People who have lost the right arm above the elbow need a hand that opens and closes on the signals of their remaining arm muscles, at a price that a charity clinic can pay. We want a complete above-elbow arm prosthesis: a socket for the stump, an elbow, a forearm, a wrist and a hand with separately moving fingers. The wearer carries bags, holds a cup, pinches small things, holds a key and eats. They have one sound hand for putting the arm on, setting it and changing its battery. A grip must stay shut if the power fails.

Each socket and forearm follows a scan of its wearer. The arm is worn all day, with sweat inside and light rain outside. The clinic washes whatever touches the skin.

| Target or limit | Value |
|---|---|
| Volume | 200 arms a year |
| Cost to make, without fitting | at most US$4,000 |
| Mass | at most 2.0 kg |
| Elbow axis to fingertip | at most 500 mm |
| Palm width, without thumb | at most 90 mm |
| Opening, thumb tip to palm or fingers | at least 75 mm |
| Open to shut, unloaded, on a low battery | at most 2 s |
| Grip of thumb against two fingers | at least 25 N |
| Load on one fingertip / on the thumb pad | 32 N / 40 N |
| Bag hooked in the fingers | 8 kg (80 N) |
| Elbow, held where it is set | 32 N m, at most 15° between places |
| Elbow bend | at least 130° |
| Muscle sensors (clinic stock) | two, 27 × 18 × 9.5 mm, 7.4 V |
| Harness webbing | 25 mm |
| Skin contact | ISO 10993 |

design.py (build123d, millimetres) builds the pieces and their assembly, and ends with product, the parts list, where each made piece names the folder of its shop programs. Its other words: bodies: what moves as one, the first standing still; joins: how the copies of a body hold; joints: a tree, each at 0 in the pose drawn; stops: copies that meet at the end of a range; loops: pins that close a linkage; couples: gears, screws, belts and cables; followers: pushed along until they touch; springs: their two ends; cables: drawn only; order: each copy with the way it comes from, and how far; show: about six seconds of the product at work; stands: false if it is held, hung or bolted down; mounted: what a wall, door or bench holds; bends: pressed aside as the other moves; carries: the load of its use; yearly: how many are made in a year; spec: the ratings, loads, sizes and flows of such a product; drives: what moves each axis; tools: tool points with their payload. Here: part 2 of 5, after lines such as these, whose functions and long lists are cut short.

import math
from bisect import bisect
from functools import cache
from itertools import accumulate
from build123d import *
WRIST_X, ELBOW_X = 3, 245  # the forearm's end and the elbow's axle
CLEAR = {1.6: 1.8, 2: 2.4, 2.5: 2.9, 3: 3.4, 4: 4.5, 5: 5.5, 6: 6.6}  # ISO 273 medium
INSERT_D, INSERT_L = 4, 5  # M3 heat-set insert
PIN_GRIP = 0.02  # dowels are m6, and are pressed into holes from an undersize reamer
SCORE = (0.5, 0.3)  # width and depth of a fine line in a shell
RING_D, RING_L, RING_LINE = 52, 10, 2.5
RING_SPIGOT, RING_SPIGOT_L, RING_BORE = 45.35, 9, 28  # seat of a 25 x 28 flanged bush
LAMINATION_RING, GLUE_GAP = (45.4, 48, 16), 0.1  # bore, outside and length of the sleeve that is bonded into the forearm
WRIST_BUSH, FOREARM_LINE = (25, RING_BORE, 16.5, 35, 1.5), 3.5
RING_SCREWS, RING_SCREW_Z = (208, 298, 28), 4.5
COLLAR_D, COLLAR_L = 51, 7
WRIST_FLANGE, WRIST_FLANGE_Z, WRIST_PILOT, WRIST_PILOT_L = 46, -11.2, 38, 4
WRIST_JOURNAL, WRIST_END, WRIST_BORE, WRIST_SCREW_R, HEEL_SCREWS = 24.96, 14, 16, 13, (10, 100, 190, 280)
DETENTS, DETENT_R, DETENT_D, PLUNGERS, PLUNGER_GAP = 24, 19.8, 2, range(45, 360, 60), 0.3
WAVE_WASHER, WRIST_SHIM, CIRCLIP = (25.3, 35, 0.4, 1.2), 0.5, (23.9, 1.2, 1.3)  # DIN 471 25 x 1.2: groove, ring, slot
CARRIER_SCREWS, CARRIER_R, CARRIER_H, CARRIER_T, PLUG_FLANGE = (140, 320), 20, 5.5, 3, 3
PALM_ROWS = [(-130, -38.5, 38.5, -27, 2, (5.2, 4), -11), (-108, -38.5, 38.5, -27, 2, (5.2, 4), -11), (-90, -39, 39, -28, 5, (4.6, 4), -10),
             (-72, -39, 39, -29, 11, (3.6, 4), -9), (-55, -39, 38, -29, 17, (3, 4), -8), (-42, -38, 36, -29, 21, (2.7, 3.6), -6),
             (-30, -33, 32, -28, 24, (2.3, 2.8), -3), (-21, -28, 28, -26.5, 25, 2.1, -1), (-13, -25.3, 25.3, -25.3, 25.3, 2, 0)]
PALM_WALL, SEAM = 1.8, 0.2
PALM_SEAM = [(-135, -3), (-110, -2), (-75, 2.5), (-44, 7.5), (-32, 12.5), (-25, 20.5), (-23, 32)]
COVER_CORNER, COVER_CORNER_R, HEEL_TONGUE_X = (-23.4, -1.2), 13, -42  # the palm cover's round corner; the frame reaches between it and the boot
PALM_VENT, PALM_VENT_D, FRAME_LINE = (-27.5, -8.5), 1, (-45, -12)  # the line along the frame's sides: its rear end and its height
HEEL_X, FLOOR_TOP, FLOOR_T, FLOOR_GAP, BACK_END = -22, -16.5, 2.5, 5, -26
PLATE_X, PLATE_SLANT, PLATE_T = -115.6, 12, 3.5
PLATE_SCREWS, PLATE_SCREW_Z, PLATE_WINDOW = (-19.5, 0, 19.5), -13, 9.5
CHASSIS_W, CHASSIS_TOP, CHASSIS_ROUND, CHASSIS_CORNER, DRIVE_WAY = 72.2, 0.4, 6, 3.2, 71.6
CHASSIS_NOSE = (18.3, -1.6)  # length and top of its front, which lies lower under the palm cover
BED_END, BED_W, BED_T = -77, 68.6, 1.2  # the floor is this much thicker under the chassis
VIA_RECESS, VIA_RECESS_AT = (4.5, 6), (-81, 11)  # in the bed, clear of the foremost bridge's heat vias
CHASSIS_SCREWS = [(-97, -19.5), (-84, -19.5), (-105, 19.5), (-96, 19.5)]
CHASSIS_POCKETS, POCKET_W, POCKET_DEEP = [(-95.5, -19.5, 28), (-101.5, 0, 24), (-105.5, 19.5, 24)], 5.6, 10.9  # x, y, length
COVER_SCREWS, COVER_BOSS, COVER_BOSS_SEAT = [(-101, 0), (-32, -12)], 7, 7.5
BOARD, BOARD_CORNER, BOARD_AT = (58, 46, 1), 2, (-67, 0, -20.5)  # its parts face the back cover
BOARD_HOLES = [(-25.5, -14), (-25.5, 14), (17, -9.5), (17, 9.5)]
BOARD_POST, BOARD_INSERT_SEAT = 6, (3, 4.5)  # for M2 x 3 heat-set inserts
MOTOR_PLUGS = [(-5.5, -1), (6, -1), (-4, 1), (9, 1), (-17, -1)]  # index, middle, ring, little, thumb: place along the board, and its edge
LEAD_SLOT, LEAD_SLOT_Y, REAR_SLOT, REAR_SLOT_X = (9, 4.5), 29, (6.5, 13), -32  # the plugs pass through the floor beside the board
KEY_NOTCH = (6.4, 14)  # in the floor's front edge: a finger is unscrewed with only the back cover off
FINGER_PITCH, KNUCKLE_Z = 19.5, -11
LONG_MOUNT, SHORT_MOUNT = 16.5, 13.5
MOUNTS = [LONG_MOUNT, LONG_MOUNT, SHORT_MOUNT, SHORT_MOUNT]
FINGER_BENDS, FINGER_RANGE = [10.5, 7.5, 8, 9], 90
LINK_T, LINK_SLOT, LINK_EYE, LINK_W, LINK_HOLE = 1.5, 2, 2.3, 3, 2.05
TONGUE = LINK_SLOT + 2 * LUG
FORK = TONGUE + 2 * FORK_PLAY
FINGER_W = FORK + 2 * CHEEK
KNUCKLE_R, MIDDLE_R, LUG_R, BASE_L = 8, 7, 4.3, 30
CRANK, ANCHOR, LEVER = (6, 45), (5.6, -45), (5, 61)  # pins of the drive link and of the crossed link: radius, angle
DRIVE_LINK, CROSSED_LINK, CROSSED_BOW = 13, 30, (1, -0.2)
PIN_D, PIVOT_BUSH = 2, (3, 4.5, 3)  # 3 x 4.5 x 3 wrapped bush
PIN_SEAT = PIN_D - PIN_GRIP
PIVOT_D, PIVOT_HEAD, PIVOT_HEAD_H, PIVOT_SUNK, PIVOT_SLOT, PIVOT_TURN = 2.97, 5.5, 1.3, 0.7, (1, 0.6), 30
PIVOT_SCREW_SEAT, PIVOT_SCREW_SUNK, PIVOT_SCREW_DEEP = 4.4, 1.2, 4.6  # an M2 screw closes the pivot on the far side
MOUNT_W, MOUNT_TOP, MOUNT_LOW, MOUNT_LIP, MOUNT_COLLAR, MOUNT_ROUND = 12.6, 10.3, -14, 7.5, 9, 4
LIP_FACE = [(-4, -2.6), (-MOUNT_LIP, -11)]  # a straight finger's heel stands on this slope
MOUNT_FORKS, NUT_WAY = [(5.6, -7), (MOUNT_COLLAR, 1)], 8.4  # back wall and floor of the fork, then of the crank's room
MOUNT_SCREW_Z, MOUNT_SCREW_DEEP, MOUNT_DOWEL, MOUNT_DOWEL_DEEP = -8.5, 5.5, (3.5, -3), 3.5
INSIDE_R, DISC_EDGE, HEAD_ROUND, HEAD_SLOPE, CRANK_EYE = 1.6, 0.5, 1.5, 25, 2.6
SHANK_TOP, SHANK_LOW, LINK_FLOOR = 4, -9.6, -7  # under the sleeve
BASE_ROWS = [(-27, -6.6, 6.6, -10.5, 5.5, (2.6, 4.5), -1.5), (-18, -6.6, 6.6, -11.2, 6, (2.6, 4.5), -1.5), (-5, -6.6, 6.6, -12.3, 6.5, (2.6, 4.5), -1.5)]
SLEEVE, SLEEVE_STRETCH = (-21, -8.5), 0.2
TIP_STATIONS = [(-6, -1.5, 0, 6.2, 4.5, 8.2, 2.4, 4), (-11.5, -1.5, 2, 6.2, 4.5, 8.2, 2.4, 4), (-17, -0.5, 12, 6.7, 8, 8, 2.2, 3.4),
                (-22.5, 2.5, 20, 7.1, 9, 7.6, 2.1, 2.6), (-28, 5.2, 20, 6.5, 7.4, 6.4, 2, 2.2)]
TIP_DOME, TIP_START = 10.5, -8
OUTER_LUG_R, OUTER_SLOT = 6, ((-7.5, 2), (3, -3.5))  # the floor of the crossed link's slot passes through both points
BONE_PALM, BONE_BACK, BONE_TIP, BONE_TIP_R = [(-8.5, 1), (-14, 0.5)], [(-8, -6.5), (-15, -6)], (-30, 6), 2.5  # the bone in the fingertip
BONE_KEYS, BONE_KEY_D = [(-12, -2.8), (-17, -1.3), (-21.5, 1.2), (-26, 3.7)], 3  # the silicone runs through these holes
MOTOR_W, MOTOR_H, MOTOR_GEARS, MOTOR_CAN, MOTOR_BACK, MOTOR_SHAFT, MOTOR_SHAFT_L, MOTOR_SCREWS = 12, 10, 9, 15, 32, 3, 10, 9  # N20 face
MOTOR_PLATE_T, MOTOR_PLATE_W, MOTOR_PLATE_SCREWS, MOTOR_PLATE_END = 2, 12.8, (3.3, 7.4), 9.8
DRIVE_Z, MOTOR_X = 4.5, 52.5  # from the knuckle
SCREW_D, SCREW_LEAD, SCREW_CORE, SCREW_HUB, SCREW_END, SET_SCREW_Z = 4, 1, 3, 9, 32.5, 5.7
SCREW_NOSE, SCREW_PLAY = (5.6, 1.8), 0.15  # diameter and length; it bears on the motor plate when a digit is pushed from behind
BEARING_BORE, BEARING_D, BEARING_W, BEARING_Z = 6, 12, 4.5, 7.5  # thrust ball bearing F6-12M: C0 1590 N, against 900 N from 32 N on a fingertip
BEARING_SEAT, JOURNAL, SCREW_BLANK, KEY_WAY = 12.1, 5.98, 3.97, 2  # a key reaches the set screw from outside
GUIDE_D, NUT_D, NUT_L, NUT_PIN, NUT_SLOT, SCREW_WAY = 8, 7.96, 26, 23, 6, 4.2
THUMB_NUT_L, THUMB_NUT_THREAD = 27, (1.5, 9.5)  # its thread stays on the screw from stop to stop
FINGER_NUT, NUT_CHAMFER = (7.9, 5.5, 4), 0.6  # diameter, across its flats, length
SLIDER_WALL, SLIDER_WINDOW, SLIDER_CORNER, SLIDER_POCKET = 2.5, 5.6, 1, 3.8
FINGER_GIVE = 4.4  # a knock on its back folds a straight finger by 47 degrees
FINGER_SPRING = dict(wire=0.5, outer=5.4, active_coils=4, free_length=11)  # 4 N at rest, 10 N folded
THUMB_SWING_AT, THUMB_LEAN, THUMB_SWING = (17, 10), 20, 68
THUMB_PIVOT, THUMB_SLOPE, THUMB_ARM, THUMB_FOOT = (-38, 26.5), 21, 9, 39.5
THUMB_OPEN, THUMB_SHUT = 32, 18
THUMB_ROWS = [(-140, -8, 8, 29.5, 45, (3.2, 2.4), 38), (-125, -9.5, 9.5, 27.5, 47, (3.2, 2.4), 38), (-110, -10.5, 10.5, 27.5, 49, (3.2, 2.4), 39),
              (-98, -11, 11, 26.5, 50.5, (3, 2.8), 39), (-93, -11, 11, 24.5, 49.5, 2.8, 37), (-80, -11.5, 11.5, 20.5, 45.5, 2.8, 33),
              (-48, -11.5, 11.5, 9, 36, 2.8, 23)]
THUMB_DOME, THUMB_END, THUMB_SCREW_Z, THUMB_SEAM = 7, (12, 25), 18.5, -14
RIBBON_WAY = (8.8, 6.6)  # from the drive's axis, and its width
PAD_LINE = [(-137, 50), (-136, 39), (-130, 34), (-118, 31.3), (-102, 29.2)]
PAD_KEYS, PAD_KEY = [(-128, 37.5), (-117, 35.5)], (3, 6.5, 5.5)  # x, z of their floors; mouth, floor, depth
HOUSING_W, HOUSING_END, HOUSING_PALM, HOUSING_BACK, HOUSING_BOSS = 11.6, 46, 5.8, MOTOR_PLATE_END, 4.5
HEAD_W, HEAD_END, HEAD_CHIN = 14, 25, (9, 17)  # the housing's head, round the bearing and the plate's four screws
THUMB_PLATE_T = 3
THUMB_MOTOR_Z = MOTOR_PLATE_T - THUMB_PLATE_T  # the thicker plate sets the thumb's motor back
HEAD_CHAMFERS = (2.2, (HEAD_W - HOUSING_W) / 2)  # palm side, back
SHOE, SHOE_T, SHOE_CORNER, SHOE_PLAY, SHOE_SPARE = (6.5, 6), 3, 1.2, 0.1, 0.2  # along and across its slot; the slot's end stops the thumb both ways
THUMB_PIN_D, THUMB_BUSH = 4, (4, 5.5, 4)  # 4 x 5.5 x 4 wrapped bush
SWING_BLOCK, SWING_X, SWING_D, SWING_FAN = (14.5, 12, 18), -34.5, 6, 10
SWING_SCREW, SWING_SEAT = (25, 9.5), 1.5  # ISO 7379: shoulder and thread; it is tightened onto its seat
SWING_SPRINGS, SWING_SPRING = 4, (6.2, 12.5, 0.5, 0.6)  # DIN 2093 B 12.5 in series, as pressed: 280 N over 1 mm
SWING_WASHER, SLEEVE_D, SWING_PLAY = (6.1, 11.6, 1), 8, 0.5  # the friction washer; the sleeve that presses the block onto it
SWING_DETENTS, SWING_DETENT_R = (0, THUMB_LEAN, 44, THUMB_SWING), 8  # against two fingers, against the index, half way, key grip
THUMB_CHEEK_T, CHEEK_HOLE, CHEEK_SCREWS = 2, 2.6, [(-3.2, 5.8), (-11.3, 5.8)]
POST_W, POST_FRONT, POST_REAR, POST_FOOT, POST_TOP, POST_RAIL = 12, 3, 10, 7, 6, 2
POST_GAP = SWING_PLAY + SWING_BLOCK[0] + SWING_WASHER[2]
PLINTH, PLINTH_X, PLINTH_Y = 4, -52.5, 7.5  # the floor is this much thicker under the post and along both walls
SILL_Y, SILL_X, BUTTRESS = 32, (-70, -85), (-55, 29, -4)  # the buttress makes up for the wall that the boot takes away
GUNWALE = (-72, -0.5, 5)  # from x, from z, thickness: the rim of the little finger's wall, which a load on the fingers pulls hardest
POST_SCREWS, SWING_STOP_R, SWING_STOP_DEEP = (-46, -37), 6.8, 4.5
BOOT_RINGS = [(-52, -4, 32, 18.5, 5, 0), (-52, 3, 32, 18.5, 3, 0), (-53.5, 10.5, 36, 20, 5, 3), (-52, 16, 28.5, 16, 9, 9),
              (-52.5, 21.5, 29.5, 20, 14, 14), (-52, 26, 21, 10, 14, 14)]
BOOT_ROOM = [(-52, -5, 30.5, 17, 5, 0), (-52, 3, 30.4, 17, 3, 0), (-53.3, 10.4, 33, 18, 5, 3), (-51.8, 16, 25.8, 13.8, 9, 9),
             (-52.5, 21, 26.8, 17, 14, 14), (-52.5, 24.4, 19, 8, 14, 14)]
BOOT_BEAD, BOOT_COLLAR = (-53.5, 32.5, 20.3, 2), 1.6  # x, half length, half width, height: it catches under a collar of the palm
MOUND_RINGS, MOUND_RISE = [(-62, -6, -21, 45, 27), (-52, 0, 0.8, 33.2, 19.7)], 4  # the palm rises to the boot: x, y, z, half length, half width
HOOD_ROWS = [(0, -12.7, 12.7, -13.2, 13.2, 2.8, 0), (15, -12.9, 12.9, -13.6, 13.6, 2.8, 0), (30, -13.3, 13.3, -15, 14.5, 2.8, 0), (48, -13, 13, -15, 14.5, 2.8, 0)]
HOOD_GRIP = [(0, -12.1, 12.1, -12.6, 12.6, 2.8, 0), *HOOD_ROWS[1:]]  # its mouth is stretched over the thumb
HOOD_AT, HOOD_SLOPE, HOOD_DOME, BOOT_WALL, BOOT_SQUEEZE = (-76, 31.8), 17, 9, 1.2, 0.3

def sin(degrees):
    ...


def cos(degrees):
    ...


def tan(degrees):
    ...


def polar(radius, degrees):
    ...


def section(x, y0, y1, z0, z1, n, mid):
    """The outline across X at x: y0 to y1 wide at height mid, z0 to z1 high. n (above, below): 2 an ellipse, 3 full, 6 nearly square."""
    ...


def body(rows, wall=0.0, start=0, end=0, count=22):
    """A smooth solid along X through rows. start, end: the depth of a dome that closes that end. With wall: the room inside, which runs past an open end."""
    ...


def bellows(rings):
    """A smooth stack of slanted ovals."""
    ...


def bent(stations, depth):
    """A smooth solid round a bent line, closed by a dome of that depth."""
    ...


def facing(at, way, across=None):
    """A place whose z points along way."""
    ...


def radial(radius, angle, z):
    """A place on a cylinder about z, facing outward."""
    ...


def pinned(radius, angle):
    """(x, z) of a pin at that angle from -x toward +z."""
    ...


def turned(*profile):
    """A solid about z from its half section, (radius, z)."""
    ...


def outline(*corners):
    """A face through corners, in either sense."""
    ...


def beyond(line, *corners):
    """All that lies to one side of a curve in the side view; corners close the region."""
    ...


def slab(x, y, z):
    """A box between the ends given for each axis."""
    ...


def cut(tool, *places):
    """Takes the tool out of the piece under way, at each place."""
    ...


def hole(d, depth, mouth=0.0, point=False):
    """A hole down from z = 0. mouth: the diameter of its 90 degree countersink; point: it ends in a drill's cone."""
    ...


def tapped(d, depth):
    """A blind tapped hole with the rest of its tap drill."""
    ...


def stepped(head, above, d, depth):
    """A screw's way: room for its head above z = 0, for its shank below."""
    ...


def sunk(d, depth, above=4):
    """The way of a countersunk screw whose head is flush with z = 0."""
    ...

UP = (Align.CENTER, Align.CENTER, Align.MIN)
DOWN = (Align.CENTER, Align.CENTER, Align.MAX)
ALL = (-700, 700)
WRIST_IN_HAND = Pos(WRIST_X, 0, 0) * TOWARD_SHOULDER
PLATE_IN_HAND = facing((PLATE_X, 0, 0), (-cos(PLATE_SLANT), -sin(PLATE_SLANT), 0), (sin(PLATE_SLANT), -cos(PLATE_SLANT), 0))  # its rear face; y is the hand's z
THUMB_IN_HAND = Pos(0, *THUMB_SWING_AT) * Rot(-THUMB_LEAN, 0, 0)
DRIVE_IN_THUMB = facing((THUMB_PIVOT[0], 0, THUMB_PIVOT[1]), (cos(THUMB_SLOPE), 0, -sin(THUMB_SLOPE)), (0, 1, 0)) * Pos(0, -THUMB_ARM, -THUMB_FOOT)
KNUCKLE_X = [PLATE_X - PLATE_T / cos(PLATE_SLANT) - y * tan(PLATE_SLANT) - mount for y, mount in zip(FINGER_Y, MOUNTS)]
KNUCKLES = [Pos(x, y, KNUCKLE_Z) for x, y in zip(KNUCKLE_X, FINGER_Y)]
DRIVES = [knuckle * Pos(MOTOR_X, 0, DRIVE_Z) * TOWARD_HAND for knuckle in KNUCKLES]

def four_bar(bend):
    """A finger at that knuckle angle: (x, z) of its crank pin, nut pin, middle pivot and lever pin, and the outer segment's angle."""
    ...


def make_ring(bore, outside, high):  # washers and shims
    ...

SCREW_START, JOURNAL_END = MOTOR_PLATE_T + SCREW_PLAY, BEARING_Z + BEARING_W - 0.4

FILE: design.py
SCREW_OUTSIDE = [(SCREW_BLANK / 2 - 0.6, SCREW_END), (SCREW_BLANK / 2, SCREW_END - 0.6), (SCREW_BLANK / 2, JOURNAL_END), (JOURNAL / 2 - 0.3, JOURNAL_END),
                 (JOURNAL / 2, JOURNAL_END - 0.3), (JOURNAL / 2, BEARING_Z), (SCREW_HUB / 2, BEARING_Z), (SCREW_HUB / 2, SCREW_START + SCREW_NOSE[1]),
                 (SCREW_NOSE[0] / 2, SCREW_START + SCREW_NOSE[1]), (SCREW_NOSE[0] / 2, SCREW_START)]
SCREW_THREAD_FROM = JOURNAL_END + 1.5 * SCREW_LEAD
SCREW_SOCKET = MOTOR_SHAFT_L - SCREW_START + 0.6
NUT_OUTSIDE, THUMB_NUT_OUTSIDE = ([(NUT_D / 2 - 0.4, 0), (NUT_D / 2, 0.4), (NUT_D / 2, long - 0.4), (NUT_D / 2 - 0.4, long)] for long in (NUT_L, THUMB_NUT_L))
SPRING_FROM = SLIDER_WALL + FINGER_NUT[2]
FINGER_SPRING_L = FINGER_GIVE + SLIDER_POCKET
SCREW_ROOM = NUT_L - NUT_SLOT + 0.6
MOTOR_PLATE_HOLES = [(side * MOTOR_PLATE_SCREWS[0], MOTOR_PLATE_SCREWS[1]) for side in (-1, 1)]
THUMB_PLATE_HOLES = [(x, side * y) for side in (1, -1) for x, y in MOTOR_PLATE_HOLES]
GEARBOX_HOLES = [(side * MOTOR_SCREWS / 2, 0) for side in (-1, 1)]
PLATE_SCREW_DEEP, PLATE_SCREW_HOLE, PILOT_HOLE, THUMB_NUT_EYE = 5.8, 2.2, 4.2, THUMB_PIN_D + 0.03


def plate_holes(screws, t):
    for spots, d in (([(0, 0)], PILOT_HOLE), (GEARBOX_HOLES, CLEAR[1.6]), (screws, PLATE_SCREW_HOLE)):
        cut(hole(d, t), *[Pos(x, y, t) for x, y in spots])


@cache
def make_motor_plate():
    with BuildPart() as plate:
        with BuildSketch():
            with Locations((0, -MOTOR_H / 2)):
                RectangleRounded(MOTOR_PLATE_W, MOTOR_H / 2 + MOTOR_PLATE_END, 2, align=(Align.CENTER, Align.MIN))
        extrude(amount=MOTOR_PLATE_T)
        plate_holes(MOTOR_PLATE_HOLES, MOTOR_PLATE_T)
    return plate.part


@cache
def make_lead_screw():
    """The 4 x 1 thread locks itself, so a grip holds without current. A grip pulls its hub onto the thrust bearing."""
    with BuildPart() as screw:
        add(turned((0, SCREW_END), *SCREW_OUTSIDE, (0, SCREW_START)))
        cut(hole(MOTOR_SHAFT, SCREW_SOCKET, point=True), facing((0, 0, SCREW_START), (0, 0, -1)))  # takes the N20's D shaft
        cut(hole(2, SCREW_HUB / 2), radial(SCREW_HUB / 2, 90, SET_SCREW_Z))
    return screw.part


@cache
def make_slider_nut():
    """The thumb's nut. Its cross pin rocks in it."""
    first, last = THUMB_NUT_THREAD
    with BuildPart() as nut:
        add(turned((SCREW_WAY / 2, 0), *THUMB_NUT_OUTSIDE, (SCREW_WAY / 2, THUMB_NUT_L),
                   (SCREW_WAY / 2, last), (SCREW_D / 2, last), (SCREW_D / 2, first), (SCREW_WAY / 2, first)))
        cut(hole(THUMB_NUT_EYE, NUT_D), radial(NUT_D / 2, 0, NUT_PIN))
    return nut.part


@cache
def make_finger_nut():
    d, flats, long = FINGER_NUT
    with BuildPart() as nut:
        with BuildSketch(Plane.XZ) as side:
            Rectangle(flats, long, align=(Align.CENTER, Align.MIN))
            chamfer(side.vertices(), NUT_CHAMFER)
        extrude(amount=d, both=True)
        add(make_ring(SCREW_D, d, long), mode=Mode.INTERSECT)
    return nut.part


def slider_window():
    with BuildSketch() as window:
        with Locations((0, SLIDER_WALL)):
            RectangleRounded(SLIDER_WINDOW, FINGER_NUT[2] + FINGER_GIVE, SLIDER_CORNER, align=(Align.CENTER, Align.MIN))
    return Plane.XZ * window.sketch.face()


@cache
def make_slider():
    """The nut pulls it by its rear wall to close the finger, and pushes it through a spring to open it, so that a knocked finger folds away.
    With the finger on its lip, the nut runs on to the window's front end, still wholly on the thread, and stalls the motor: that is its home."""
    with BuildPart() as slider:
        add(turned((0, 0), *NUT_OUTSIDE, (0, NUT_L)))
        cut(hole(SLIDER_WINDOW, SPRING_FROM + FINGER_SPRING_L), facing((0, 0, 0), (0, 0, -1)))
        cut(hole(SCREW_WAY, SCREW_ROOM, point=True), facing((0, 0, 0), (0, 0, -1)))
        extrude(slider_window(), amount=NUT_D, both=True, mode=Mode.SUBTRACT)
        cut(slab((-LINK_SLOT / 2, LINK_SLOT / 2), ALL, (NUT_L - NUT_SLOT, NUT_L)))  # fork for the link
        cut(hole(PIN_SEAT, NUT_D), radial(NUT_D / 2, 0, NUT_PIN))
    return slider.part


def coil(spring, length):
    return make_ring(spring["outer"] - 2 * spring["wire"], spring["outer"], length)


def make_finger_spring():
    return coil(FINGER_SPRING, FINGER_SPRING_L)


@cache
def drive_seat(*holes):
    """What a drive needs of its housing: bearing seat, guide bore, tapped holes for its plate, the key's way."""
    with BuildPart() as seat:
        add(turned((0, MOTOR_PLATE_T), (BEARING_SEAT / 2 + 0.3, MOTOR_PLATE_T), (BEARING_SEAT / 2, MOTOR_PLATE_T + 0.3), (BEARING_SEAT / 2, BEARING_Z + BEARING_W),
                   (GUIDE_D / 2, BEARING_Z + BEARING_W), (GUIDE_D / 2, 50), (0, 50)))
        add([facing((x, y, MOTOR_PLATE_T), (0, 0, -1)) * tapped(2, PLATE_SCREW_DEEP) for x, y in holes])
        add(radial(12, 270, SET_SCREW_Z) * hole(KEY_WAY, 12))
    return seat.part


# ================================================================ Fingers
def across(x, z, y):
    """A place on a finger's far (+y) or near side, facing outward."""
    return facing((x, y, z), (0, math.copysign(1, y), 0), (1, 0, 0))


def pivot_seat(x):
    """The pivot's way through a fork, with its head sunk on the near side and its screw on the far side."""
    cut(stepped(PIVOT_HEAD + 0.3, 2, PIVOT_D + 0.03, FINGER_W), across(x, 0, PIVOT_SUNK - FINGER_W / 2))
    cut(hole(PIVOT_SCREW_SEAT, PIVOT_SCREW_SUNK), across(x, 0, FINGER_W / 2))


def mount_foot(length):
    """The face of a mount that lies on the knuckle plate; z points into the plate, y to the palm side."""
    return facing((length, 0, 0), (cos(PLATE_SLANT), sin(PLATE_SLANT), 0), (-sin(PLATE_SLANT), cos(PLATE_SLANT), 0))


def hollows_rounded(face):
    """A side outline with the cutter's radius in each inside corner."""
    edges = face.outer_wire().order_edges()
    corners = [a @ 1 for a, b in zip(edges, edges[1:] + edges[:1]) if (a % 1).cross(b % 0).dot(face.normal_at()) < -0.01]
    return face.fillet_2d(INSIDE_R, [v for v in face.vertices() if any((Vector(v) - corner).length < 0.01 for corner in corners)])


def mount_outline(length):
    """In the side view: collar, knuckle, and the lip that backs the finger."""
    end = length + 2
    with BuildSketch() as side:
        add(outline((end, MOUNT_LOW), (end, MOUNT_TOP), (MOUNT_COLLAR + 1.3, MOUNT_TOP), (MOUNT_COLLAR, MOUNT_TOP - 1.3), (KNUCKLE_R - 1, 1),
                    *LIP_FACE, (-MOUNT_LIP, MOUNT_LOW)))
        Circle(KNUCKLE_R)
    return hollows_rounded(side.sketch.face())


def mount_fork(back):
    with BuildSketch() as plan:
        with Locations((back, 0)):
            RectangleRounded(back + KNUCKLE_R + 5, FORK, 2, align=(Align.MAX, Align.CENTER))
    return plan.sketch.face()


NUT_PIN_DOOR, DRIFT_D = (four_bar(FINGER_BENDS[3])[1][0], DRIVE_Z), 1.5


def mount(length):
    r, w, foot = KNUCKLE_R, FINGER_W / 2, mount_foot(length)
    with BuildPart() as piece:
        extrude(Plane.XZ * mount_outline(length), amount=MOUNT_W / 2, both=True)
        with BuildSketch(Plane.YZ):  # long edges rounded
            with Locations((0, MOUNT_LOW)):
                RectangleRounded(MOUNT_W, MOUNT_TOP - MOUNT_LOW, MOUNT_ROUND, align=(Align.CENTER, Align.MIN))
        extrude(amount=30, both=True, mode=Mode.INTERSECT)
        add(across(0, 0, w) * turned((0, 0), (r - DISC_EDGE, 0), (r, -DISC_EDGE), (r, DISC_EDGE - 2 * w), (r - DISC_EDGE, -2 * w), (0, -2 * w)))
        cut(slab(ALL, ALL, (0, 20)), foot)
        for back, floor in MOUNT_FORKS:
            extrude(Pos(0, 0, floor) * mount_fork(back), amount=30, mode=Mode.SUBTRACT)
        cut(hole(NUT_WAY, length), facing((length + 5, 0, DRIVE_Z), (1, 0, 0)))
        pivot_seat(0)
        cut(hole(PIN_SEAT, FINGER_W - 1), across(*pinned(*ANCHOR), w))  # crossed link's anchor, blind on the near side
        cut(hole(PIN_D + 0.5, w), across(*NUT_PIN_DOOR, w))  # the nut's pin is pressed in here
        cut(hole(DRIFT_D, w), across(*NUT_PIN_DOOR, -w))  # and out from here
        cut(tapped(3, MOUNT_SCREW_DEEP), foot * Pos(0, MOUNT_SCREW_Z))
        cut(hole(PIN_SEAT, MOUNT_DOWEL_DEEP, point=True), foot * Pos(MOUNT_DOWEL))
    return piece.part


@cache
def make_long_mount():
    return mount(LONG_MOUNT)


@cache
def make_short_mount():
    return mount(SHORT_MOUNT)


def base_skin():
    return body(BASE_ROWS, count=4)


FORK_ROOT = MIDDLE_R + 0.5 - BASE_L


def on_lip(z):
    (x0, z0), (x1, z1) = LIP_FACE
    return x0 + (x1 - x0) * (z - z0) / (z1 - z0), z


@cache
def base_outline():
    """In the side view: the knuckle's lug with its crank, a hollow round the anchor pin, the shank, and the head with the middle joint's disc.
    The shank's end stands on the mount's lip when the finger is straight, so a push on the open hand doesn't reach the drive."""
    stop, hollow = on_lip(LINK_FLOOR), pinned(LUG_R + INSIDE_R, ANCHOR[1])
    x, z = polar(MIDDLE_R, -90 - HEAD_SLOPE)
    heel = (x - BASE_L + (z - SHANK_LOW) / tan(HEAD_SLOPE), SHANK_LOW)
    with BuildSketch() as side:
        add(outline((pinned(*CRANK)[0], SHANK_TOP), (-BASE_L, SHANK_TOP), (x - BASE_L, z), heel, on_lip(SHANK_LOW), stop, (stop[0], hollow[1]), hollow, (0, 0)))
        fillet([v for v in side.vertices() if math.dist((v.X, v.Y), heel) < 0.01], MIDDLE_R)
        Circle(LUG_R)
        with Locations(pinned(*CRANK)):
            Circle(CRANK_EYE)
        with Locations((-BASE_L, 0)):
            Circle(MIDDLE_R)
        with Locations(hollow):
            Circle(INSIDE_R + 0.15, mode=Mode.SUBTRACT)
    return hollows_rounded(side.sketch.face())


@cache
def make_base_segment():
    with BuildPart() as segment:
        extrude(Plane.XZ * base_outline(), amount=FINGER_W / 2, both=True)
        cut(slab((SLEEVE[0] + 1, 20), ALL, ALL))
        fillet([edge for face in segment.faces().filter_by(Axis.Y) for edge in face.edges() if edge.center().X < SLEEVE[0] + 0.9], HEAD_ROUND)
        cut(slab((SLEEVE[0], 20), ALL, ALL))
        extrude(Plane.XZ * base_outline(), amount=TONGUE / 2, both=True)
        cut(slab((-40, FORK_ROOT), (-FORK / 2, FORK / 2), ALL))
        cut(slab(ALL, (-LINK_SLOT / 2, LINK_SLOT / 2), (LINK_FLOOR, 20)))  # both links run in this slot
        cut(hole(PIVOT_BUSH[1], TONGUE), across(0, 0, TONGUE / 2))
        cut(hole(PIN_SEAT, TONGUE), across(*pinned(*CRANK), TONGUE / 2))
        pivot_seat(-BASE_L)
    return segment.part


def sleeve_bore():
    """Smaller than the shank that it is stretched over, and relieved over the crossed link."""
    long, half = (SLEEVE[0] - 10, SLEEVE[1] + 10), TONGUE / 2 - SLEEVE_STRETCH
    return slab(long, (-half, half), (SHANK_LOW + SLEEVE_STRETCH, SHANK_TOP - SLEEVE_STRETCH)) + slab(long, (-1.3, 1.3), (0, SHANK_TOP + 0.4))


@cache
def make_finger_sleeve():
    with BuildPart() as sleeve:
        add(base_skin() & slab(SLEEVE, ALL, ALL))
        cut(sleeve_bore())
    return sleeve.part


@cache
def tip_skin():
    return bent(TIP_STATIONS, TIP_DOME) & slab((-60, TIP_START), ALL, ALL)


@cache
def outer_outline():
    """In the side view: the middle joint's lug with its lever, the neck, and the bone of the fingertip."""
    lever, (x, z) = pinned(*LEVER), BONE_TIP
    dx, dz = polar(BONE_TIP_R, 60)
    with BuildSketch() as side:
        add(outline(lever, *BONE_PALM, (x + dx, z + dz), (x - dx, z - dz), *BONE_BACK[::-1], (0, -OUTER_LUG_R)))
        fillet([v for v in side.vertices() if any(math.dist((v.X, v.Y), corner) < 0.01 for corner in BONE_BACK)], OUTER_LUG_R)
        Circle(OUTER_LUG_R)
        with Locations(lever):
            Circle(LINK_EYE)
        with Locations(BONE_TIP):
            Circle(BONE_TIP_R)
    return hollows_rounded(side.sketch.face())


@cache
def make_outer_segment():
    """Of metal like the base segment: its lever pin bears 330 N, for as long as a grip lasts."""
    (x0, z0), (x1, z1) = OUTER_SLOT
    with BuildPart() as segment:
        extrude(Plane.XZ * outer_outline(), amount=TONGUE / 2, both=True)
        cut(slab((-2, 20), (-LINK_SLOT / 2, LINK_SLOT / 2), (0, 12)), facing((x0, 0, z0), (z0 - z1, 0, x1 - x0), (x1 - x0, 0, z1 - z0)))
        cut(hole(PIVOT_BUSH[1], TONGUE), across(0, 0, TONGUE / 2))
        cut(hole(PIN_SEAT, TONGUE), across(*pinned(*LEVER), TONGUE / 2))
        cut(hole(BONE_KEY_D, TONGUE), *[across(*key, TONGUE / 2) for key in BONE_KEYS])
    return segment.part


@cache
def make_fingertip():
    with BuildPart() as tip:
        add(tip_skin())
        cut(make_outer_segment())
    return tip.part


def link(wide, *line):
    """A flat link along a line, with a reamed eye at each end."""
    with BuildPart() as piece:
        with BuildSketch() as flat:
            for a, b in zip(line, line[1:]):
                SlotCenterPoint(((a[0] + b[0]) / 2, (a[1] + b[1]) / 2), b, wide)
            with Locations(line[0], line[-1]):
                Circle(LINK_EYE)
                Circle(LINK_HOLE / 2, mode=Mode.SUBTRACT)
        extrude(amount=LINK_T)
    return piece.part


@cache
def make_drive_link():
    """Straight, so that the screw's pull doesn't bend it."""
    return link(2 * LINK_EYE, (0, 0), (DRIVE_LINK, 0))


@cache
def make_crossed_link():
    """Bowed round both pivots; it bends the middle joint 1.12 times as far as the knuckle."""
    return link(LINK_W, (0, 0), (4.5, CROSSED_BOW[0]), (CROSSED_LINK - 4, CROSSED_BOW[1]), (CROSSED_LINK, 0))


PIVOT_L = FINGER_W - PIVOT_SUNK - PIVOT_SCREW_SUNK
PIVOT_OUTSIDE = [(PIVOT_D / 2 - 0.15, -PIVOT_L), (PIVOT_D / 2, 0.3 - PIVOT_L), (PIVOT_D / 2, 0), (PIVOT_HEAD / 2, 0), (PIVOT_HEAD / 2, PIVOT_HEAD_H)]


@cache
def make_pivot():
    with BuildPart() as pivot:
        add(turned((0, -PIVOT_L), *PIVOT_OUTSIDE, (0, PIVOT_HEAD_H)))
        cut(tapped(2, PIVOT_SCREW_DEEP), facing((0, 0, -PIVOT_L), (0, 0, -1)))
        cut(slab(ALL, (-PIVOT_SLOT[0] / 2, PIVOT_SLOT[0] / 2), (PIVOT_HEAD_H - PIVOT_SLOT[1], 5)))
    return pivot.part


# ================================================================ Palm
def on_plate(place):
    """(x, y) in the knuckle plate of a place in the hand."""
    spot = (PLATE_IN_HAND.inverse() * place).position
    return spot.X, spot.Y


FEET = [knuckle * mount_foot(length) for knuckle, length in zip(KNUCKLES, MOUNTS)]
PLATE_WINDOWS = [(on_plate(foot)[0] + PLATE_T / 2 * tan(PLATE_SLANT), KNUCKLE_Z + DRIVE_Z) for foot in FEET]
PLATE_MOUNT_HOLES = [on_plate(foot * Pos(0, MOUNT_SCREW_Z)) for foot in FEET]
PLATE_DOWEL_HOLES = [on_plate(foot * Pos(MOUNT_DOWEL)) for foot in FEET]
PLATE_CHASSIS_HOLES = [(-y / cos(PLATE_SLANT), PLATE_SCREW_Z) for y in PLATE_SCREWS]
PLATE_EDGE, PLATE_SCREW_L, CHASSIS_THREAD_DEEP = 0.4, 10, 7.5
CHASSIS_STEPS = [x + MOTOR_X - MOTOR_PLATE_T for x in KNUCKLE_X]


def plate_outline():
    _, y0, y1, z0, z1, full, mid = PALM_ROWS[0]
    return Face(Plane.YZ.to_local_coords(section(0, y0 / cos(PLATE_SLANT), y1 / cos(PLATE_SLANT), z0, z1, full, mid)))

def make_knuckle_plate():
    with BuildPart() as plate:
        extrude(plate_outline(), amount=PLATE_T, dir=(0, 0, 1))
        chamfer(plate.faces().sort_by(Axis.Z)[-1].edges(), PLATE_EDGE)
        for spots, tool in ((PLATE_WINDOWS, hole(PLATE_WINDOW, PLATE_T)), (PLATE_MOUNT_HOLES, hole(CLEAR[3], PLATE_T)),
                            (PLATE_DOWEL_HOLES, hole(PIN_D + 0.1, PLATE_T)), (PLATE_CHASSIS_HOLES, sunk(3, PLATE_T))):
            cut(tool, *[Pos(x, y, PLATE_T) for x, y in spots])
    return plate.part


def chassis_outline():
    """Slanted in front like the knuckle plate, stepped behind for the four motors."""
    edges = [CHASSIS_W / 2, FINGER_PITCH, 0, -FINGER_PITCH, -CHASSIS_W / 2]
    steps = [(x, y) for k, x in enumerate(CHASSIS_STEPS) for y in edges[k:k + 2]]
    with BuildSketch() as plan:
        add(outline(*steps, *[(PLATE_X - y * tan(PLATE_SLANT), y) for y in (edges[-1], edges[0])]))
        fillet([v for v in plan.vertices() if any(math.dist((v.X, v.Y), corner) < 0.01 for corner in steps[1:-1:2])], CHASSIS_CORNER)
    return plan.sketch.face()


def make_chassis():
    with BuildPart() as chassis:
        extrude(Pos(0, 0, FLOOR_TOP) * chassis_outline(), amount=CHASSIS_TOP - FLOOR_TOP)
        with BuildSketch(Plane.YZ):  # shoulders rounded to the palm cover
            with Locations((0, CHASSIS_TOP)):
                RectangleRounded(CHASSIS_W, 40, CHASSIS_ROUND, align=(Align.CENTER, Align.MAX))
        extrude(amount=-150, mode=Mode.INTERSECT)
        cut(slab(ALL, (CHASSIS_NOSE[1], 10), (-CHASSIS_NOSE[0], 10)), PLATE_IN_HAND)
        cut(drive_seat(*MOTOR_PLATE_HOLES), *DRIVES)
        with BuildSketch(Plane.XY.offset(CHASSIS_TOP)):
            for x, y, long in CHASSIS_POCKETS:
                with Locations((x, y)):
                    SlotOverall(long, POCKET_W)
        extrude(amount=-POCKET_DEEP, mode=Mode.SUBTRACT)
        cut(hole(COVER_BOSS_SEAT, POCKET_DEEP), Pos(*COVER_SCREWS[0], CHASSIS_TOP))
        cut(tapped(3, CHASSIS_THREAD_DEEP), *[PLATE_IN_HAND * Pos(x, y) for x, y in PLATE_CHASSIS_HOLES])
        cut(hole(3, 12), *[facing((x, y, FLOOR_TOP), (0, 0, -1)) for x, y in CHASSIS_SCREWS])  # tapped through into the pockets
        cut(hole(CLEAR[3], 12), facing((*COVER_SCREWS[0], FLOOR_TOP), (0, 0, -1)))
    return chassis.part


FLOOR_LOW = FLOOR_TOP - FLOOR_T
BED_LOW = FLOOR_LOW - BED_T
HEEL_END = WRIST_X - RING_L - COLLAR_L
WRIST_SCREWS = [WRIST_IN_HAND * facing((*polar(WRIST_SCREW_R, a), HEEL_X - WRIST_X), (0, 0, -1)) for a in HEEL_SCREWS]
PLINTH_SCREWS = [(x, THUMB_SWING_AT[0]) for x in POST_SCREWS]
BOARD_IN_HAND = Pos(BOARD_AT) * Rot(180, 0, 0)
BOARD_SCREWS = [(BOARD_AT[0] + x, -y) for x, y in BOARD_HOLES]
LEAD_SLOTS = [(BOARD_AT[0] + x, -edge * LEAD_SLOT_Y) for x, edge in MOTOR_PLUGS]
COVER_SCREW_Z, COVER_BOSS_Z = -27, [CHASSIS_TOP - POCKET_DEEP, FLOOR_TOP]


@cache
def palm_skin(wall=0.0):
    return body(PALM_ROWS, wall)


def boot_bead(grow=0.0):
    """The bead round the foot of the thumb's boot, or the room for it."""
    x, long, wide, high = BOOT_BEAD
    foot_x, foot_z, *_, rise, _ = BOOT_RINGS[0]
    with BuildPart() as bead:
        with BuildSketch(Plane(Pos(foot_x, 0, foot_z) * Rot(0, -rise, 0) * Pos(x - foot_x, 0, high))):
            Ellipse(long + grow, wide + grow)
        extrude(amount=-high - 5 * grow)
    return bead.part


def mound():
    return Solid.make_loft([Pos(x, y, z) * Rot(0, -MOUND_RISE, 0) * Wire([Edge.make_ellipse(a, b)]) for x, y, z, a, b in MOUND_RINGS])


def chassis_room():
    """Frame and palm cover are relieved over the chassis's shoulders."""
    with BuildPart() as room:
        with BuildSketch(Plane.YZ.offset(max(CHASSIS_STEPS) + 0.5)):
            with Locations((0, CHASSIS_TOP + 0.1)):
                RectangleRounded(CHASSIS_W + 0.2, CHASSIS_TOP - FLOOR_TOP, CHASSIS_ROUND + 0.1, align=(Align.CENTER, Align.MAX))
        extrude(amount=-60)
        cut(slab(ALL, (CHASSIS_NOSE[1] + 0.1, 10), (0.3 - CHASSIS_NOSE[0], 40)), PLATE_IN_HAND)
    return room.part


@cache
def palm_shell():
    """Frame and both covers as one hollow body, with the floor, the heel and the screw bosses."""
    with BuildPart() as room:
        add(palm_skin(PALM_WALL))
        cut(slab((HEEL_X, 0), ALL, ALL))
        cut(slab(ALL, (FLOOR_LOW, FLOOR_TOP), (-150, -FLOOR_GAP)), PLATE_IN_HAND)
        for x, y in ((PLINTH_X, (PLINTH_Y, 50)), (SILL_X[0], (-50, -SILL_Y)), (SILL_X[1], (SILL_Y, 50))):
            cut(slab((x, 0), y, (FLOOR_LOW, FLOOR_TOP + PLINTH)))
        cut(slab((BUTTRESS[0], 0), (BUTTRESS[1], 50), (FLOOR_LOW, BUTTRESS[2])))
        cut(slab((GUNWALE[0], HEEL_X), (-50, -18), (GUNWALE[1], 30)) - palm_skin(GUNWALE[2]) - palm_side(0))
        cut(bellows([(x, z + 1, a + BOOT_COLLAR, b + BOOT_COLLAR, *tilt) for x, z, a, b, *tilt in BOOT_RINGS]), THUMB_IN_HAND)
        for (x, y), z in zip(COVER_SCREWS, COVER_BOSS_Z):
            cut(hole(COVER_BOSS, 50), facing((x, y, z), (0, 0, -1)))
            cut(hole(COVER_BOSS + 2, 20), Pos(x, y, FLOOR_LOW))
    with BuildPart() as shell:
        add([palm_skin(), THUMB_IN_HAND * mound()])
        cut(room.part)
        cut(chassis_room())
        cut(slab(ALL, ALL, (-0.1, 40)), PLATE_IN_HAND)
        cut(slab((HEEL_END, 0), ALL, ALL))
        cut(bellows([(x, z, a - BOOT_SQUEEZE, b - BOOT_SQUEEZE, *tilt) for x, z, a, b, *tilt in BOOT_RINGS]), THUMB_IN_HAND)  # seat of the thumb's boot
        cut(boot_bead(0.1), THUMB_IN_HAND)
    return shell.part


def palm_side(gap):
    return beyond([(x - gap, z + gap) for x, z in PALM_SEAM], (-140, 40))


def heel_tongue(gap):
    """The frame's share of the palm, between the cover's round corner and the boot."""
    x, y = COVER_CORNER
    with BuildPart() as region:
        with BuildSketch():
            with Locations((HEEL_TONGUE_X - gap, THUMB_SWING_AT[0] + gap)):
                Rectangle(30, THUMB_SWING_AT[0] - y + COVER_CORNER_R, align=(Align.MIN, Align.MAX))
            with Locations((x - gap, y - gap)):
                RectangleRounded(80, 80, COVER_CORNER_R - gap, align=Align.MAX, mode=Mode.SUBTRACT)
        extrude(amount=45)
    return region.part


def back_side(gap):
    with BuildPart() as region:
        with BuildSketch(Plane.XY.offset(FLOOR_LOW)):
            with Locations((BACK_END - gap, 0)):
                RectangleRounded(200, 100, 35, align=(Align.MAX, Align.CENTER))
        extrude(amount=-20)
    return region.part


def rear_boss():
    return facing((*COVER_SCREWS[1], FLOOR_TOP), (0, 0, -1)) * hole(COVER_BOSS + 0.4, 40)


def make_hand_frame():
    with BuildPart() as frame:
        add(palm_shell())
        cut(palm_side(0) - heel_tongue(0))
        cut(back_side(0))
        cut(slab((-128, FRAME_LINE[0]), (-50, 50), (FRAME_LINE[1], FRAME_LINE[1] + SCORE[0])) - palm_skin(SCORE[1]))
        cut(rear_boss())
        cut(slab((-130, GUNWALE[0]), (-DRIVE_WAY / 2, DRIVE_WAY / 2), (FLOOR_TOP + PLINTH + 0.2, 10)))  # lets the drives down, before they slide back
        add(slab((-130, BED_END), (-BED_W / 2, BED_W / 2), (BED_LOW, FLOOR_LOW)) & (PLATE_IN_HAND * slab(ALL, ALL, (-150, -FLOOR_GAP))))
        with BuildSketch(Plane.XY.offset(BED_LOW)):
            with Locations(VIA_RECESS_AT):
                RectangleRounded(*VIA_RECESS, 1.5)
        extrude(amount=BED_T, mode=Mode.SUBTRACT)
        add([Pos(x, y, FLOOR_LOW) * hole(BOARD_POST, FLOOR_LOW - BOARD_AT[2]) for x, y in BOARD_SCREWS])
        cut(hole(*BOARD_INSERT_SEAT), *[facing((x, y, BOARD_AT[2]), (0, 0, -1)) for x, y in BOARD_SCREWS])
        with BuildSketch(Plane.YZ.offset(POST_X + 1)):  # two rails locate the thumb's post
            with Locations((THUMB_SWING_AT[0], FLOOR_TOP + PLINTH)):
                Rectangle(POST_W + 2 * POST_RAIL, POST_RAIL, align=(Align.CENTER, Align.MIN))
                Trapezoid(POST_W + 1.3, POST_RAIL, 75, rotation=180, align=(Align.CENTER, Align.MAX), mode=Mode.SUBTRACT)
        extrude(amount=HEEL_X - POST_X - 1)
        cut(stepped(WRIST_PILOT + 0.2, 10, 14, 10), WRIST_IN_HAND * Pos(0, 0, HEEL_END - WRIST_X - WRIST_PILOT_L))
        cut(sunk(3, 6, above=1), *WRIST_SCREWS)
        for screws, z in ((CHASSIS_SCREWS, BED_LOW), (PLINTH_SCREWS, FLOOR_LOW)):
            cut(sunk(3, FLOOR_T + PLINTH, above=1), *[facing((x, y, z), (0, 0, -1)) for x, y in screws])
        cut(hole(CLEAR[3], FLOOR_T + BED_T), *[Pos(x, y, FLOOR_TOP) for x, y in COVER_SCREWS])
        with BuildSketch(Plane.XY.offset(FLOOR_TOP)):
            with Locations(*LEAD_SLOTS):
                RectangleRounded(*LEAD_SLOT, 1.5)
            with Locations((REAR_SLOT_X, 0)):
                RectangleRounded(*REAR_SLOT, 2)
            with Locations(*[tuple((PLATE_IN_HAND * Pos(x, y)).position)[:2] for x, y in PLATE_MOUNT_HOLES]):
                SlotOverall(2 * KEY_NOTCH[1], KEY_NOTCH[0], rotation=PLATE_SLANT)
        extrude(amount=-FLOOR_T - BED_T, mode=Mode.SUBTRACT)
    return frame.part


def make_palm_cover():
    with BuildPart() as cover:
        add(palm_shell() & palm_side(SEAM))
        cut(heel_tongue(SEAM))
        for (x, y), z, top in zip(COVER_SCREWS, COVER_BOSS_Z, (1.5, 18)):
            add(facing((x, y, z), (0, 0, -1)) * hole(COVER_BOSS, top - z))
            for tool in (hole(INSERT_D, INSERT_L + 1.5), hole(CLEAR[3], 2 * INSERT_L)):
                cut(tool, facing((x, y, z), (0, 0, -1)))
        cut(hole(PALM_VENT_D, 10), Pos(*PALM_VENT, 28))
    return cover.part


def make_back_cover():
    with BuildPart() as cover:
        add(palm_shell() & back_side(SEAM))
        cut(hole(COVER_BOSS + 3, BED_T + SEAM), Pos(*COVER_SCREWS[0], FLOOR_LOW))
        cut(sunk(3, 10), *[facing((x, y, COVER_SCREW_Z), (0, 0, -1)) for x, y in COVER_SCREWS])
    return cover.part


def make_control_board():
    with BuildPart() as board:
        with BuildSketch():
            RectangleRounded(*BOARD[:2], BOARD_CORNER)
            with Locations(*BOARD_HOLES):
                Circle(1.1, mode=Mode.SUBTRACT)
        extrude(amount=BOARD[2])
    return board.part


# ================================================================ Thumb
POST_X = SWING_X + SWING_WASHER[2] - POST_GAP - POST_FRONT
CHEEKS_OUT, SHOES_OUT = SWING_BLOCK[1] / 2 + THUMB_CHEEK_T, SWING_BLOCK[1] / 2 + SHOE_T
POST_LOW = FLOOR_TOP + PLINTH - THUMB_SWING_AT[1]
STOP_ARC = [-90 - THUMB_SWING / 2, -90 + THUMB_SWING / 2]  # from the hand's +y
STOP_IN_BLOCK = polar(SWING_STOP_R, STOP_ARC[1])
HOUSING_SLOT, HOUSING_SLOT_FROM = THUMB_PIN_D + 0.1, 34.5
SWING_DIMPLES = [polar(SWING_DETENT_R, angle - 90) for angle in SWING_DETENTS]
SLEEVE_L = SWING_SCREW[0] - SWING_SEAT - SWING_WASHER[2] - SWING_BLOCK[0] - SWING_SPRINGS * SWING_SPRING[3]
SWING_SLEEVE = (SWING_D + 0.05, SLEEVE_D - 0.04, SLEEVE_L)


def post_outline():
    with BuildSketch() as end:
        with Locations((0, POST_LOW)):
            Rectangle(POST_W, POST_TOP - POST_LOW, align=(Align.CENTER, Align.MIN))
        fillet(end.vertices().group_by(Axis.Y)[-1], POST_W / 2 - 0.5)
    return end.sketch.face()


def swing_track():
    with BuildSketch() as track:
        SlotArc(Edge.make_circle(SWING_STOP_R, start_angle=STOP_ARC[0], end_angle=STOP_ARC[1]), PIN_D + 0.1)
    return track.sketch.face()


def make_thumb_post():
    """Built along the swing axis, z from its front face. The springs press the block toward its rear leg; the arc slot ends the swing."""
    with BuildPart() as post:
        extrude(post_outline(), amount=POST_FRONT + POST_GAP + POST_REAR)
        cut(slab(ALL, (POST_LOW + POST_FOOT, 20), (POST_FRONT, POST_FRONT + POST_GAP)))
        Cylinder(SWING_D / 2, POST_FRONT + POST_GAP + SWING_SEAT, align=UP, mode=Mode.SUBTRACT)
        cut(hole(SLEEVE_D, POST_FRONT, SLEEVE_D + 0.6), facing((0, 0, 0), (0, 0, -1)))
        Cylinder(2.5, 40, align=UP, mode=Mode.SUBTRACT)  # M5
        cut(hole(4, POST_REAR), Pos(0, -SWING_DETENT_R, POST_FRONT + POST_GAP + POST_REAR))  # tapped for the plunger
        extrude(swing_track(), amount=POST_FRONT, dir=(0, 0, 1), mode=Mode.SUBTRACT)
        cut(hole(3, POST_FOOT), *[facing((0, POST_LOW, x - POST_X), (0, -1, 0)) for x in POST_SCREWS])  # tapped through
    return post.part


def swing_outline():
    """A bar between the cheeks, with a fan under them for the detents."""
    _, wide, high = SWING_BLOCK
    with BuildSketch() as end:
        with BuildLine():
            Polyline(polar(SWING_FAN, -10), (wide / 2, 0), (wide / 2, high / 2), (-wide / 2, high / 2), (-wide / 2, -math.sqrt(SWING_FAN**2 - wide**2 / 4)))
            RadiusArc((-wide / 2, -math.sqrt(SWING_FAN**2 - wide**2 / 4)), polar(SWING_FAN, -10), -SWING_FAN)
        make_face()
        fillet([v for v in end.vertices() if v.Y > -0.1], 2.1)
    return end.sketch.face()


def make_swing_block():
    """Built along the swing axis, z from its rear face toward the wrist."""
    long, wide, _ = SWING_BLOCK
    with BuildPart() as block:
        extrude(swing_outline(), amount=long, dir=(0, 0, -1))
        cut(hole(SWING_D, long))
        with Locations(*SWING_DIMPLES):
            Cone(0, DETENT_D / 2, DETENT_D / 2, align=DOWN, mode=Mode.SUBTRACT)
        cut(hole(PIN_SEAT, SWING_STOP_DEEP, point=True), facing((*STOP_IN_BLOCK, -long), (0, 0, -1)))
        cut(hole(2.5, wide), *[facing((wide / 2, y, z), (1, 0, 0)) for z, y in CHEEK_SCREWS])  # tapped through
    return block.part


def make_swing_washer():
    return make_ring(*SWING_WASHER)


def make_swing_sleeve():
    return make_ring(*SWING_SLEEVE)


SHOE_SLOPE = THUMB_SLOPE + (THUMB_OPEN - THUMB_SHUT) / 2  # the shoes' slot stands square to the screw at half travel


def shoe_slot(less=0.0):
    """In the thumb's side view; it points at the pivot."""
    inner, outer = THUMB_ARM - SHOE_SPARE, THUMB_ARM / cos((THUMB_OPEN + THUMB_SHUT) / 2) + SHOE_SPARE
    with BuildSketch() as slot:
        with Locations(Pos(THUMB_PIVOT) * Rot(0, 0, -90 - SHOE_SLOPE) * Pos((inner + outer) / 2, 0)):
            RectangleRounded(outer - inner + SHOE[0] - 2 * less, SHOE[1] + SHOE_PLAY - 2 * less, SHOE_CORNER - 0.1)
    return slot.sketch.face()


def shoe_outline():
    with BuildSketch() as side:
        RectangleRounded(*SHOE, SHOE_CORNER)
    return side.sketch.face()


@cache
def make_thumb_shoe():
    """One on each end of the nut's pin. Their flanks bear on the cheeks with 26 MPa in the firmest grip."""
    with BuildPart() as shoe:
        extrude(shoe_outline(), amount=SHOE_T)
        cut(hole(THUMB_PIN_D - PIN_GRIP, SHOE_T), Pos(0, 0, SHOE_T))
    return shoe.part


@cache
def make_thumb_cheek():
    x, z = THUMB_PIVOT
    front = SWING_X - SWING_BLOCK[0]
    with BuildPart() as cheek:
        with BuildSketch() as flat:
            add(outline((front, 2), (SWING_X, 2), (SWING_X, 10), (x + HOUSING_BOSS, z), (x, z), (x - HOUSING_BOSS * cos(25), z + HOUSING_BOSS * sin(25)), (front, 19)))
            fillet(flat.vertices().group_by(Axis.Y)[0], 1.5)
            with Locations(THUMB_PIVOT):
                Circle(HOUSING_BOSS)
                Circle((THUMB_PIN_D - PIN_GRIP) / 2, mode=Mode.SUBTRACT)
            add(shoe_slot(), mode=Mode.SUBTRACT)
            with Locations(*[(SWING_X + dx, dz) for dx, dz in CHEEK_SCREWS]):
                Circle(CHEEK_HOLE / 2, mode=Mode.SUBTRACT)
        extrude(amount=THUMB_CHEEK_T)
    return cheek.part


def housing_outline():
    """In the drive's (y, z): a bar with a head for the motor plate and a boss for the thumb's pivot."""
    top = THUMB_ARM + HOUSING_BOSS
    with BuildSketch() as side:
        add(outline((-MOTOR_PLATE_END, MOTOR_PLATE_T), (HOUSING_BACK, MOTOR_PLATE_T), (HOUSING_BACK, THUMB_FOOT - 8), (top, THUMB_FOOT - 2), (top, HOUSING_END),
                    (-HOUSING_PALM, HOUSING_END), (-HOUSING_PALM, HEAD_CHIN[1]), (-MOTOR_PLATE_END, HEAD_CHIN[0])))
        fillet(side.vertices().group_by(Axis.X)[-1].sort_by(Axis.Y)[-1], 6.5)
        fillet([v for v in side.vertices() if any(abs(v.Y - z) < 0.01 for z in (THUMB_FOOT - 8, HEAD_CHIN[1]))], 6)
    return side.sketch.face()


def head_section(play=0.0):
    """Across the housing's head, which the shell slides over."""
    with BuildSketch() as end:
        Rectangle(HEAD_W + 2 * play, 2 * (MOTOR_PLATE_END + play))
        for row, size in zip((0, -1), HEAD_CHAMFERS):
            chamfer(end.vertices().group_by(Axis.Y)[row], size)
    return end.sketch.face()


def make_thumb_plate():
    """The thumb has no give, so this plate takes a lean on its back: 100 N there put 330 MPa in it, and 450 N at most in each of its four screws."""
    with BuildPart() as plate:
        extrude(head_section(), amount=THUMB_PLATE_T, dir=(0, 0, 1))
        plate_holes(THUMB_PLATE_HOLES, THUMB_PLATE_T)
    return plate.part


def make_thumb_housing():
    with BuildPart() as housing:
        extrude(head_section(), amount=HEAD_END, dir=(0, 0, 1))
        extrude(Plane.YZ * housing_outline(), amount=HEAD_W, both=True, mode=Mode.INTERSECT)
        extrude((Plane.YZ * housing_outline()) & slab(ALL, ALL, (HEAD_END, HOUSING_END)), amount=HOUSING_W / 2, both=True)
        cut(drive_seat(*THUMB_PLATE_HOLES))
        cut(hole(THUMB_BUSH[1], HOUSING_W), facing((HOUSING_W / 2, THUMB_ARM, THUMB_FOOT), (1, 0, 0)))
        with BuildSketch(Plane.YZ):  # guides the nut's pin
            SlotCenterPoint((0, HOUSING_END), (0, HOUSING_SLOT_FROM), HOUSING_SLOT)
        extrude(amount=HOUSING_W, both=True, mode=Mode.SUBTRACT)
        cut(hole(3, HOUSING_BACK), facing((0, HOUSING_BACK, THUMB_SCREW_Z), (0, 1, 0)))  # tapped for the shell
    return housing.part


THUMB_SCREW_Y = 13


@cache
def thumb_skin():
    return body(THUMB_ROWS, start=THUMB_DOME, count=34)


def pad_side():
    """The pad's share of the thumb, with two dovetail keys: silicone doesn't stick to nylon."""
    mouth, floor, deep = PAD_KEY
    key = turned((0, 0), (floor / 2 - 0.8, 0), (floor / 2, -0.8), (mouth / 2, -deep), (0, -deep))
    return beyond(PAD_LINE, (PAD_LINE[-1][0], 15), (-150, 15), (-150, 50)) + [Pos(x, 0, z) * key for x, z in PAD_KEYS]


@cache
def make_thumb_shell():
    with BuildPart() as room:  # in the drive's frame
        half, back = MOTOR_W / 2 + 0.6, THUMB_MOTOR_Z - MOTOR_BACK
        extrude(Pos(0, 0, THUMB_MOTOR_Z - 2.5) * head_section(0.1), amount=40, dir=(0, 0, 1))
        add(slab((-half, half), (-MOTOR_H / 2 - 0.5, MOTOR_H / 2 + 0.5), (back + 4, 0)))
        add(Pos(0, 0, back + 4.4) * hole(8.6, 5))
        add(slab((0, RIBBON_WAY[0]), (-RIBBON_WAY[1] / 2, RIBBON_WAY[1] / 2), (back + 4, 40)))  # the flat lead lies along the drive's side
        with BuildSketch(Plane.YZ):  # the shell ends aslant, clear of the cheeks
            add(outline((-20, THUMB_END[0] - 3), (20, THUMB_END[1] + 2), (20, 60), (-20, 60)))
        extrude(amount=20, both=True)
        add(facing((0, THUMB_SCREW_Y, THUMB_SCREW_Z), (0, 1, 0)) * sunk(3, 6))
    with BuildPart() as shell:
        add(thumb_skin())
        cut(pad_side())
        cut(room.part, DRIVE_IN_THUMB)
        cut((DRIVE_IN_THUMB * slab((-20, 20), (-20, 25), (THUMB_SEAM, THUMB_SEAM + SCORE[0]))) - body(THUMB_ROWS, SCORE[1], THUMB_DOME, count=34))  # seam under the bend
    return shell.part


@cache
def make_thumb_pad():
    with BuildPart() as pad:
        add(thumb_skin() & pad_side())
    return pad.part


@cache
def hood(wall=0.0):
    return Pos(HOOD_AT[0], 0, HOOD_AT[1]) * Rot(0, HOOD_SLOPE, 0) * body(HOOD_GRIP if wall else HOOD_ROWS, wall, end=HOOD_DOME, count=16)


@cache
def make_thumb_boot():
    with BuildPart() as boot:
        add([bellows(BOOT_RINGS), hood(), boot_bead()])
        cut(bellows(BOOT_ROOM).fuse(hood(BOOT_WALL)))
    return boot.part


# ================================================================ Wrist
HUB_START = -RING_L - COLLAR_L - WRIST_PILOT_L
CIRCLIP_Z = RING_SPIGOT_L + WRIST_BUSH[4] + WRIST_SHIM  # a pull on the hand passes through circlip, shim and the bush's flange, and eases no spring
CARRIER_TOP = RING_SPIGOT_L + CARRIER_H + CARRIER_T
RING_OUTSIDE = [(RING_SPIGOT / 2 - 0.5, RING_SPIGOT_L), (RING_SPIGOT / 2, RING_SPIGOT_L - 0.5), (RING_SPIGOT / 2, -RING_LINE), (RING_D / 2, -RING_LINE), (RING_D / 2, -RING_L)]
RING_INSIDE = [(RING_BORE / 2, -RING_L), (RING_BORE / 2, RING_SPIGOT_L - 0.5), (RING_BORE / 2 + 0.5, RING_SPIGOT_L)]
RING_COUNTERBORE, PLUNGER_WAY = 7, 4.2
LAMINATION_OUTSIDE = [(LAMINATION_RING[1] / 2 - 0.4, LAMINATION_RING[2]), (LAMINATION_RING[1] / 2, LAMINATION_RING[2] - 0.4), (LAMINATION_RING[1] / 2, 0), (RING_D / 2, 0),
                      (RING_D / 2, 0.4 - RING_LINE), (RING_D / 2 - 0.4, -RING_LINE)]
LAMINATION_INSIDE = [(LAMINATION_RING[0] / 2 + 0.4, -RING_LINE), (LAMINATION_RING[0] / 2, 0.4 - RING_LINE), (LAMINATION_RING[0] / 2, LAMINATION_RING[2])]
WRIST_HUB_OUTSIDE = [(WRIST_JOURNAL / 2 - 0.6, WRIST_END), (WRIST_JOURNAL / 2, WRIST_END - 0.6), (WRIST_JOURNAL / 2, WRIST_FLANGE_Z), (WRIST_FLANGE / 2 - 0.4, WRIST_FLANGE_Z),
                     (WRIST_FLANGE / 2, WRIST_FLANGE_Z - 0.4), (WRIST_FLANGE / 2, -RING_L - COLLAR_L), (WRIST_PILOT / 2, -RING_L - COLLAR_L),
                     (WRIST_PILOT / 2, HUB_START + 0.5), (WRIST_PILOT / 2 - 0.5, HUB_START)]
WRIST_HUB_INSIDE = [(WRIST_BORE / 2 + 1.6, HUB_START), (WRIST_BORE / 2 + 1.6, HUB_START + 1.5), (WRIST_BORE / 2, HUB_START + 1.5), (WRIST_BORE / 2, WRIST_END)]
COLLAR_OUTSIDE = [(COLLAR_D / 2 - 0.5, -RING_L - 0.2), (COLLAR_D / 2, -RING_L - 0.7), (COLLAR_D / 2, 0.5 - RING_L - COLLAR_L), (COLLAR_D / 2 - 0.5, -RING_L - COLLAR_L)]
COLLAR_BORE = WRIST_FLANGE - 0.08  # it is shut in between heel and ring, and takes a push on the hand
WRIST_SCREW_DEEP, RING_SCREW_DEEP, CARRIER_SCREW_DEEP, RING_SCREW_HOLE = 7, 5.5, 6.2, 3.2


def make_wrist_ring():
    with BuildPart() as ring:
        add(turned(*RING_OUTSIDE, *RING_INSIDE))
        for tool in (hole(PLUNGER_WAY, RING_COUNTERBORE, point=True), hole(4, RING_L + RING_SPIGOT_L)):
            cut(tool, *[Pos(*polar(DETENT_R, a), RING_SPIGOT_L) for a in PLUNGERS])
        cut(tapped(2, CARRIER_SCREW_DEEP), *[Pos(*polar(CARRIER_R, a), RING_SPIGOT_L) for a in CARRIER_SCREWS])
        cut(tapped(3, RING_SCREW_DEEP), *[radial(RING_SPIGOT / 2, a, RING_SCREW_Z) for a in RING_SCREWS])
    return ring.part
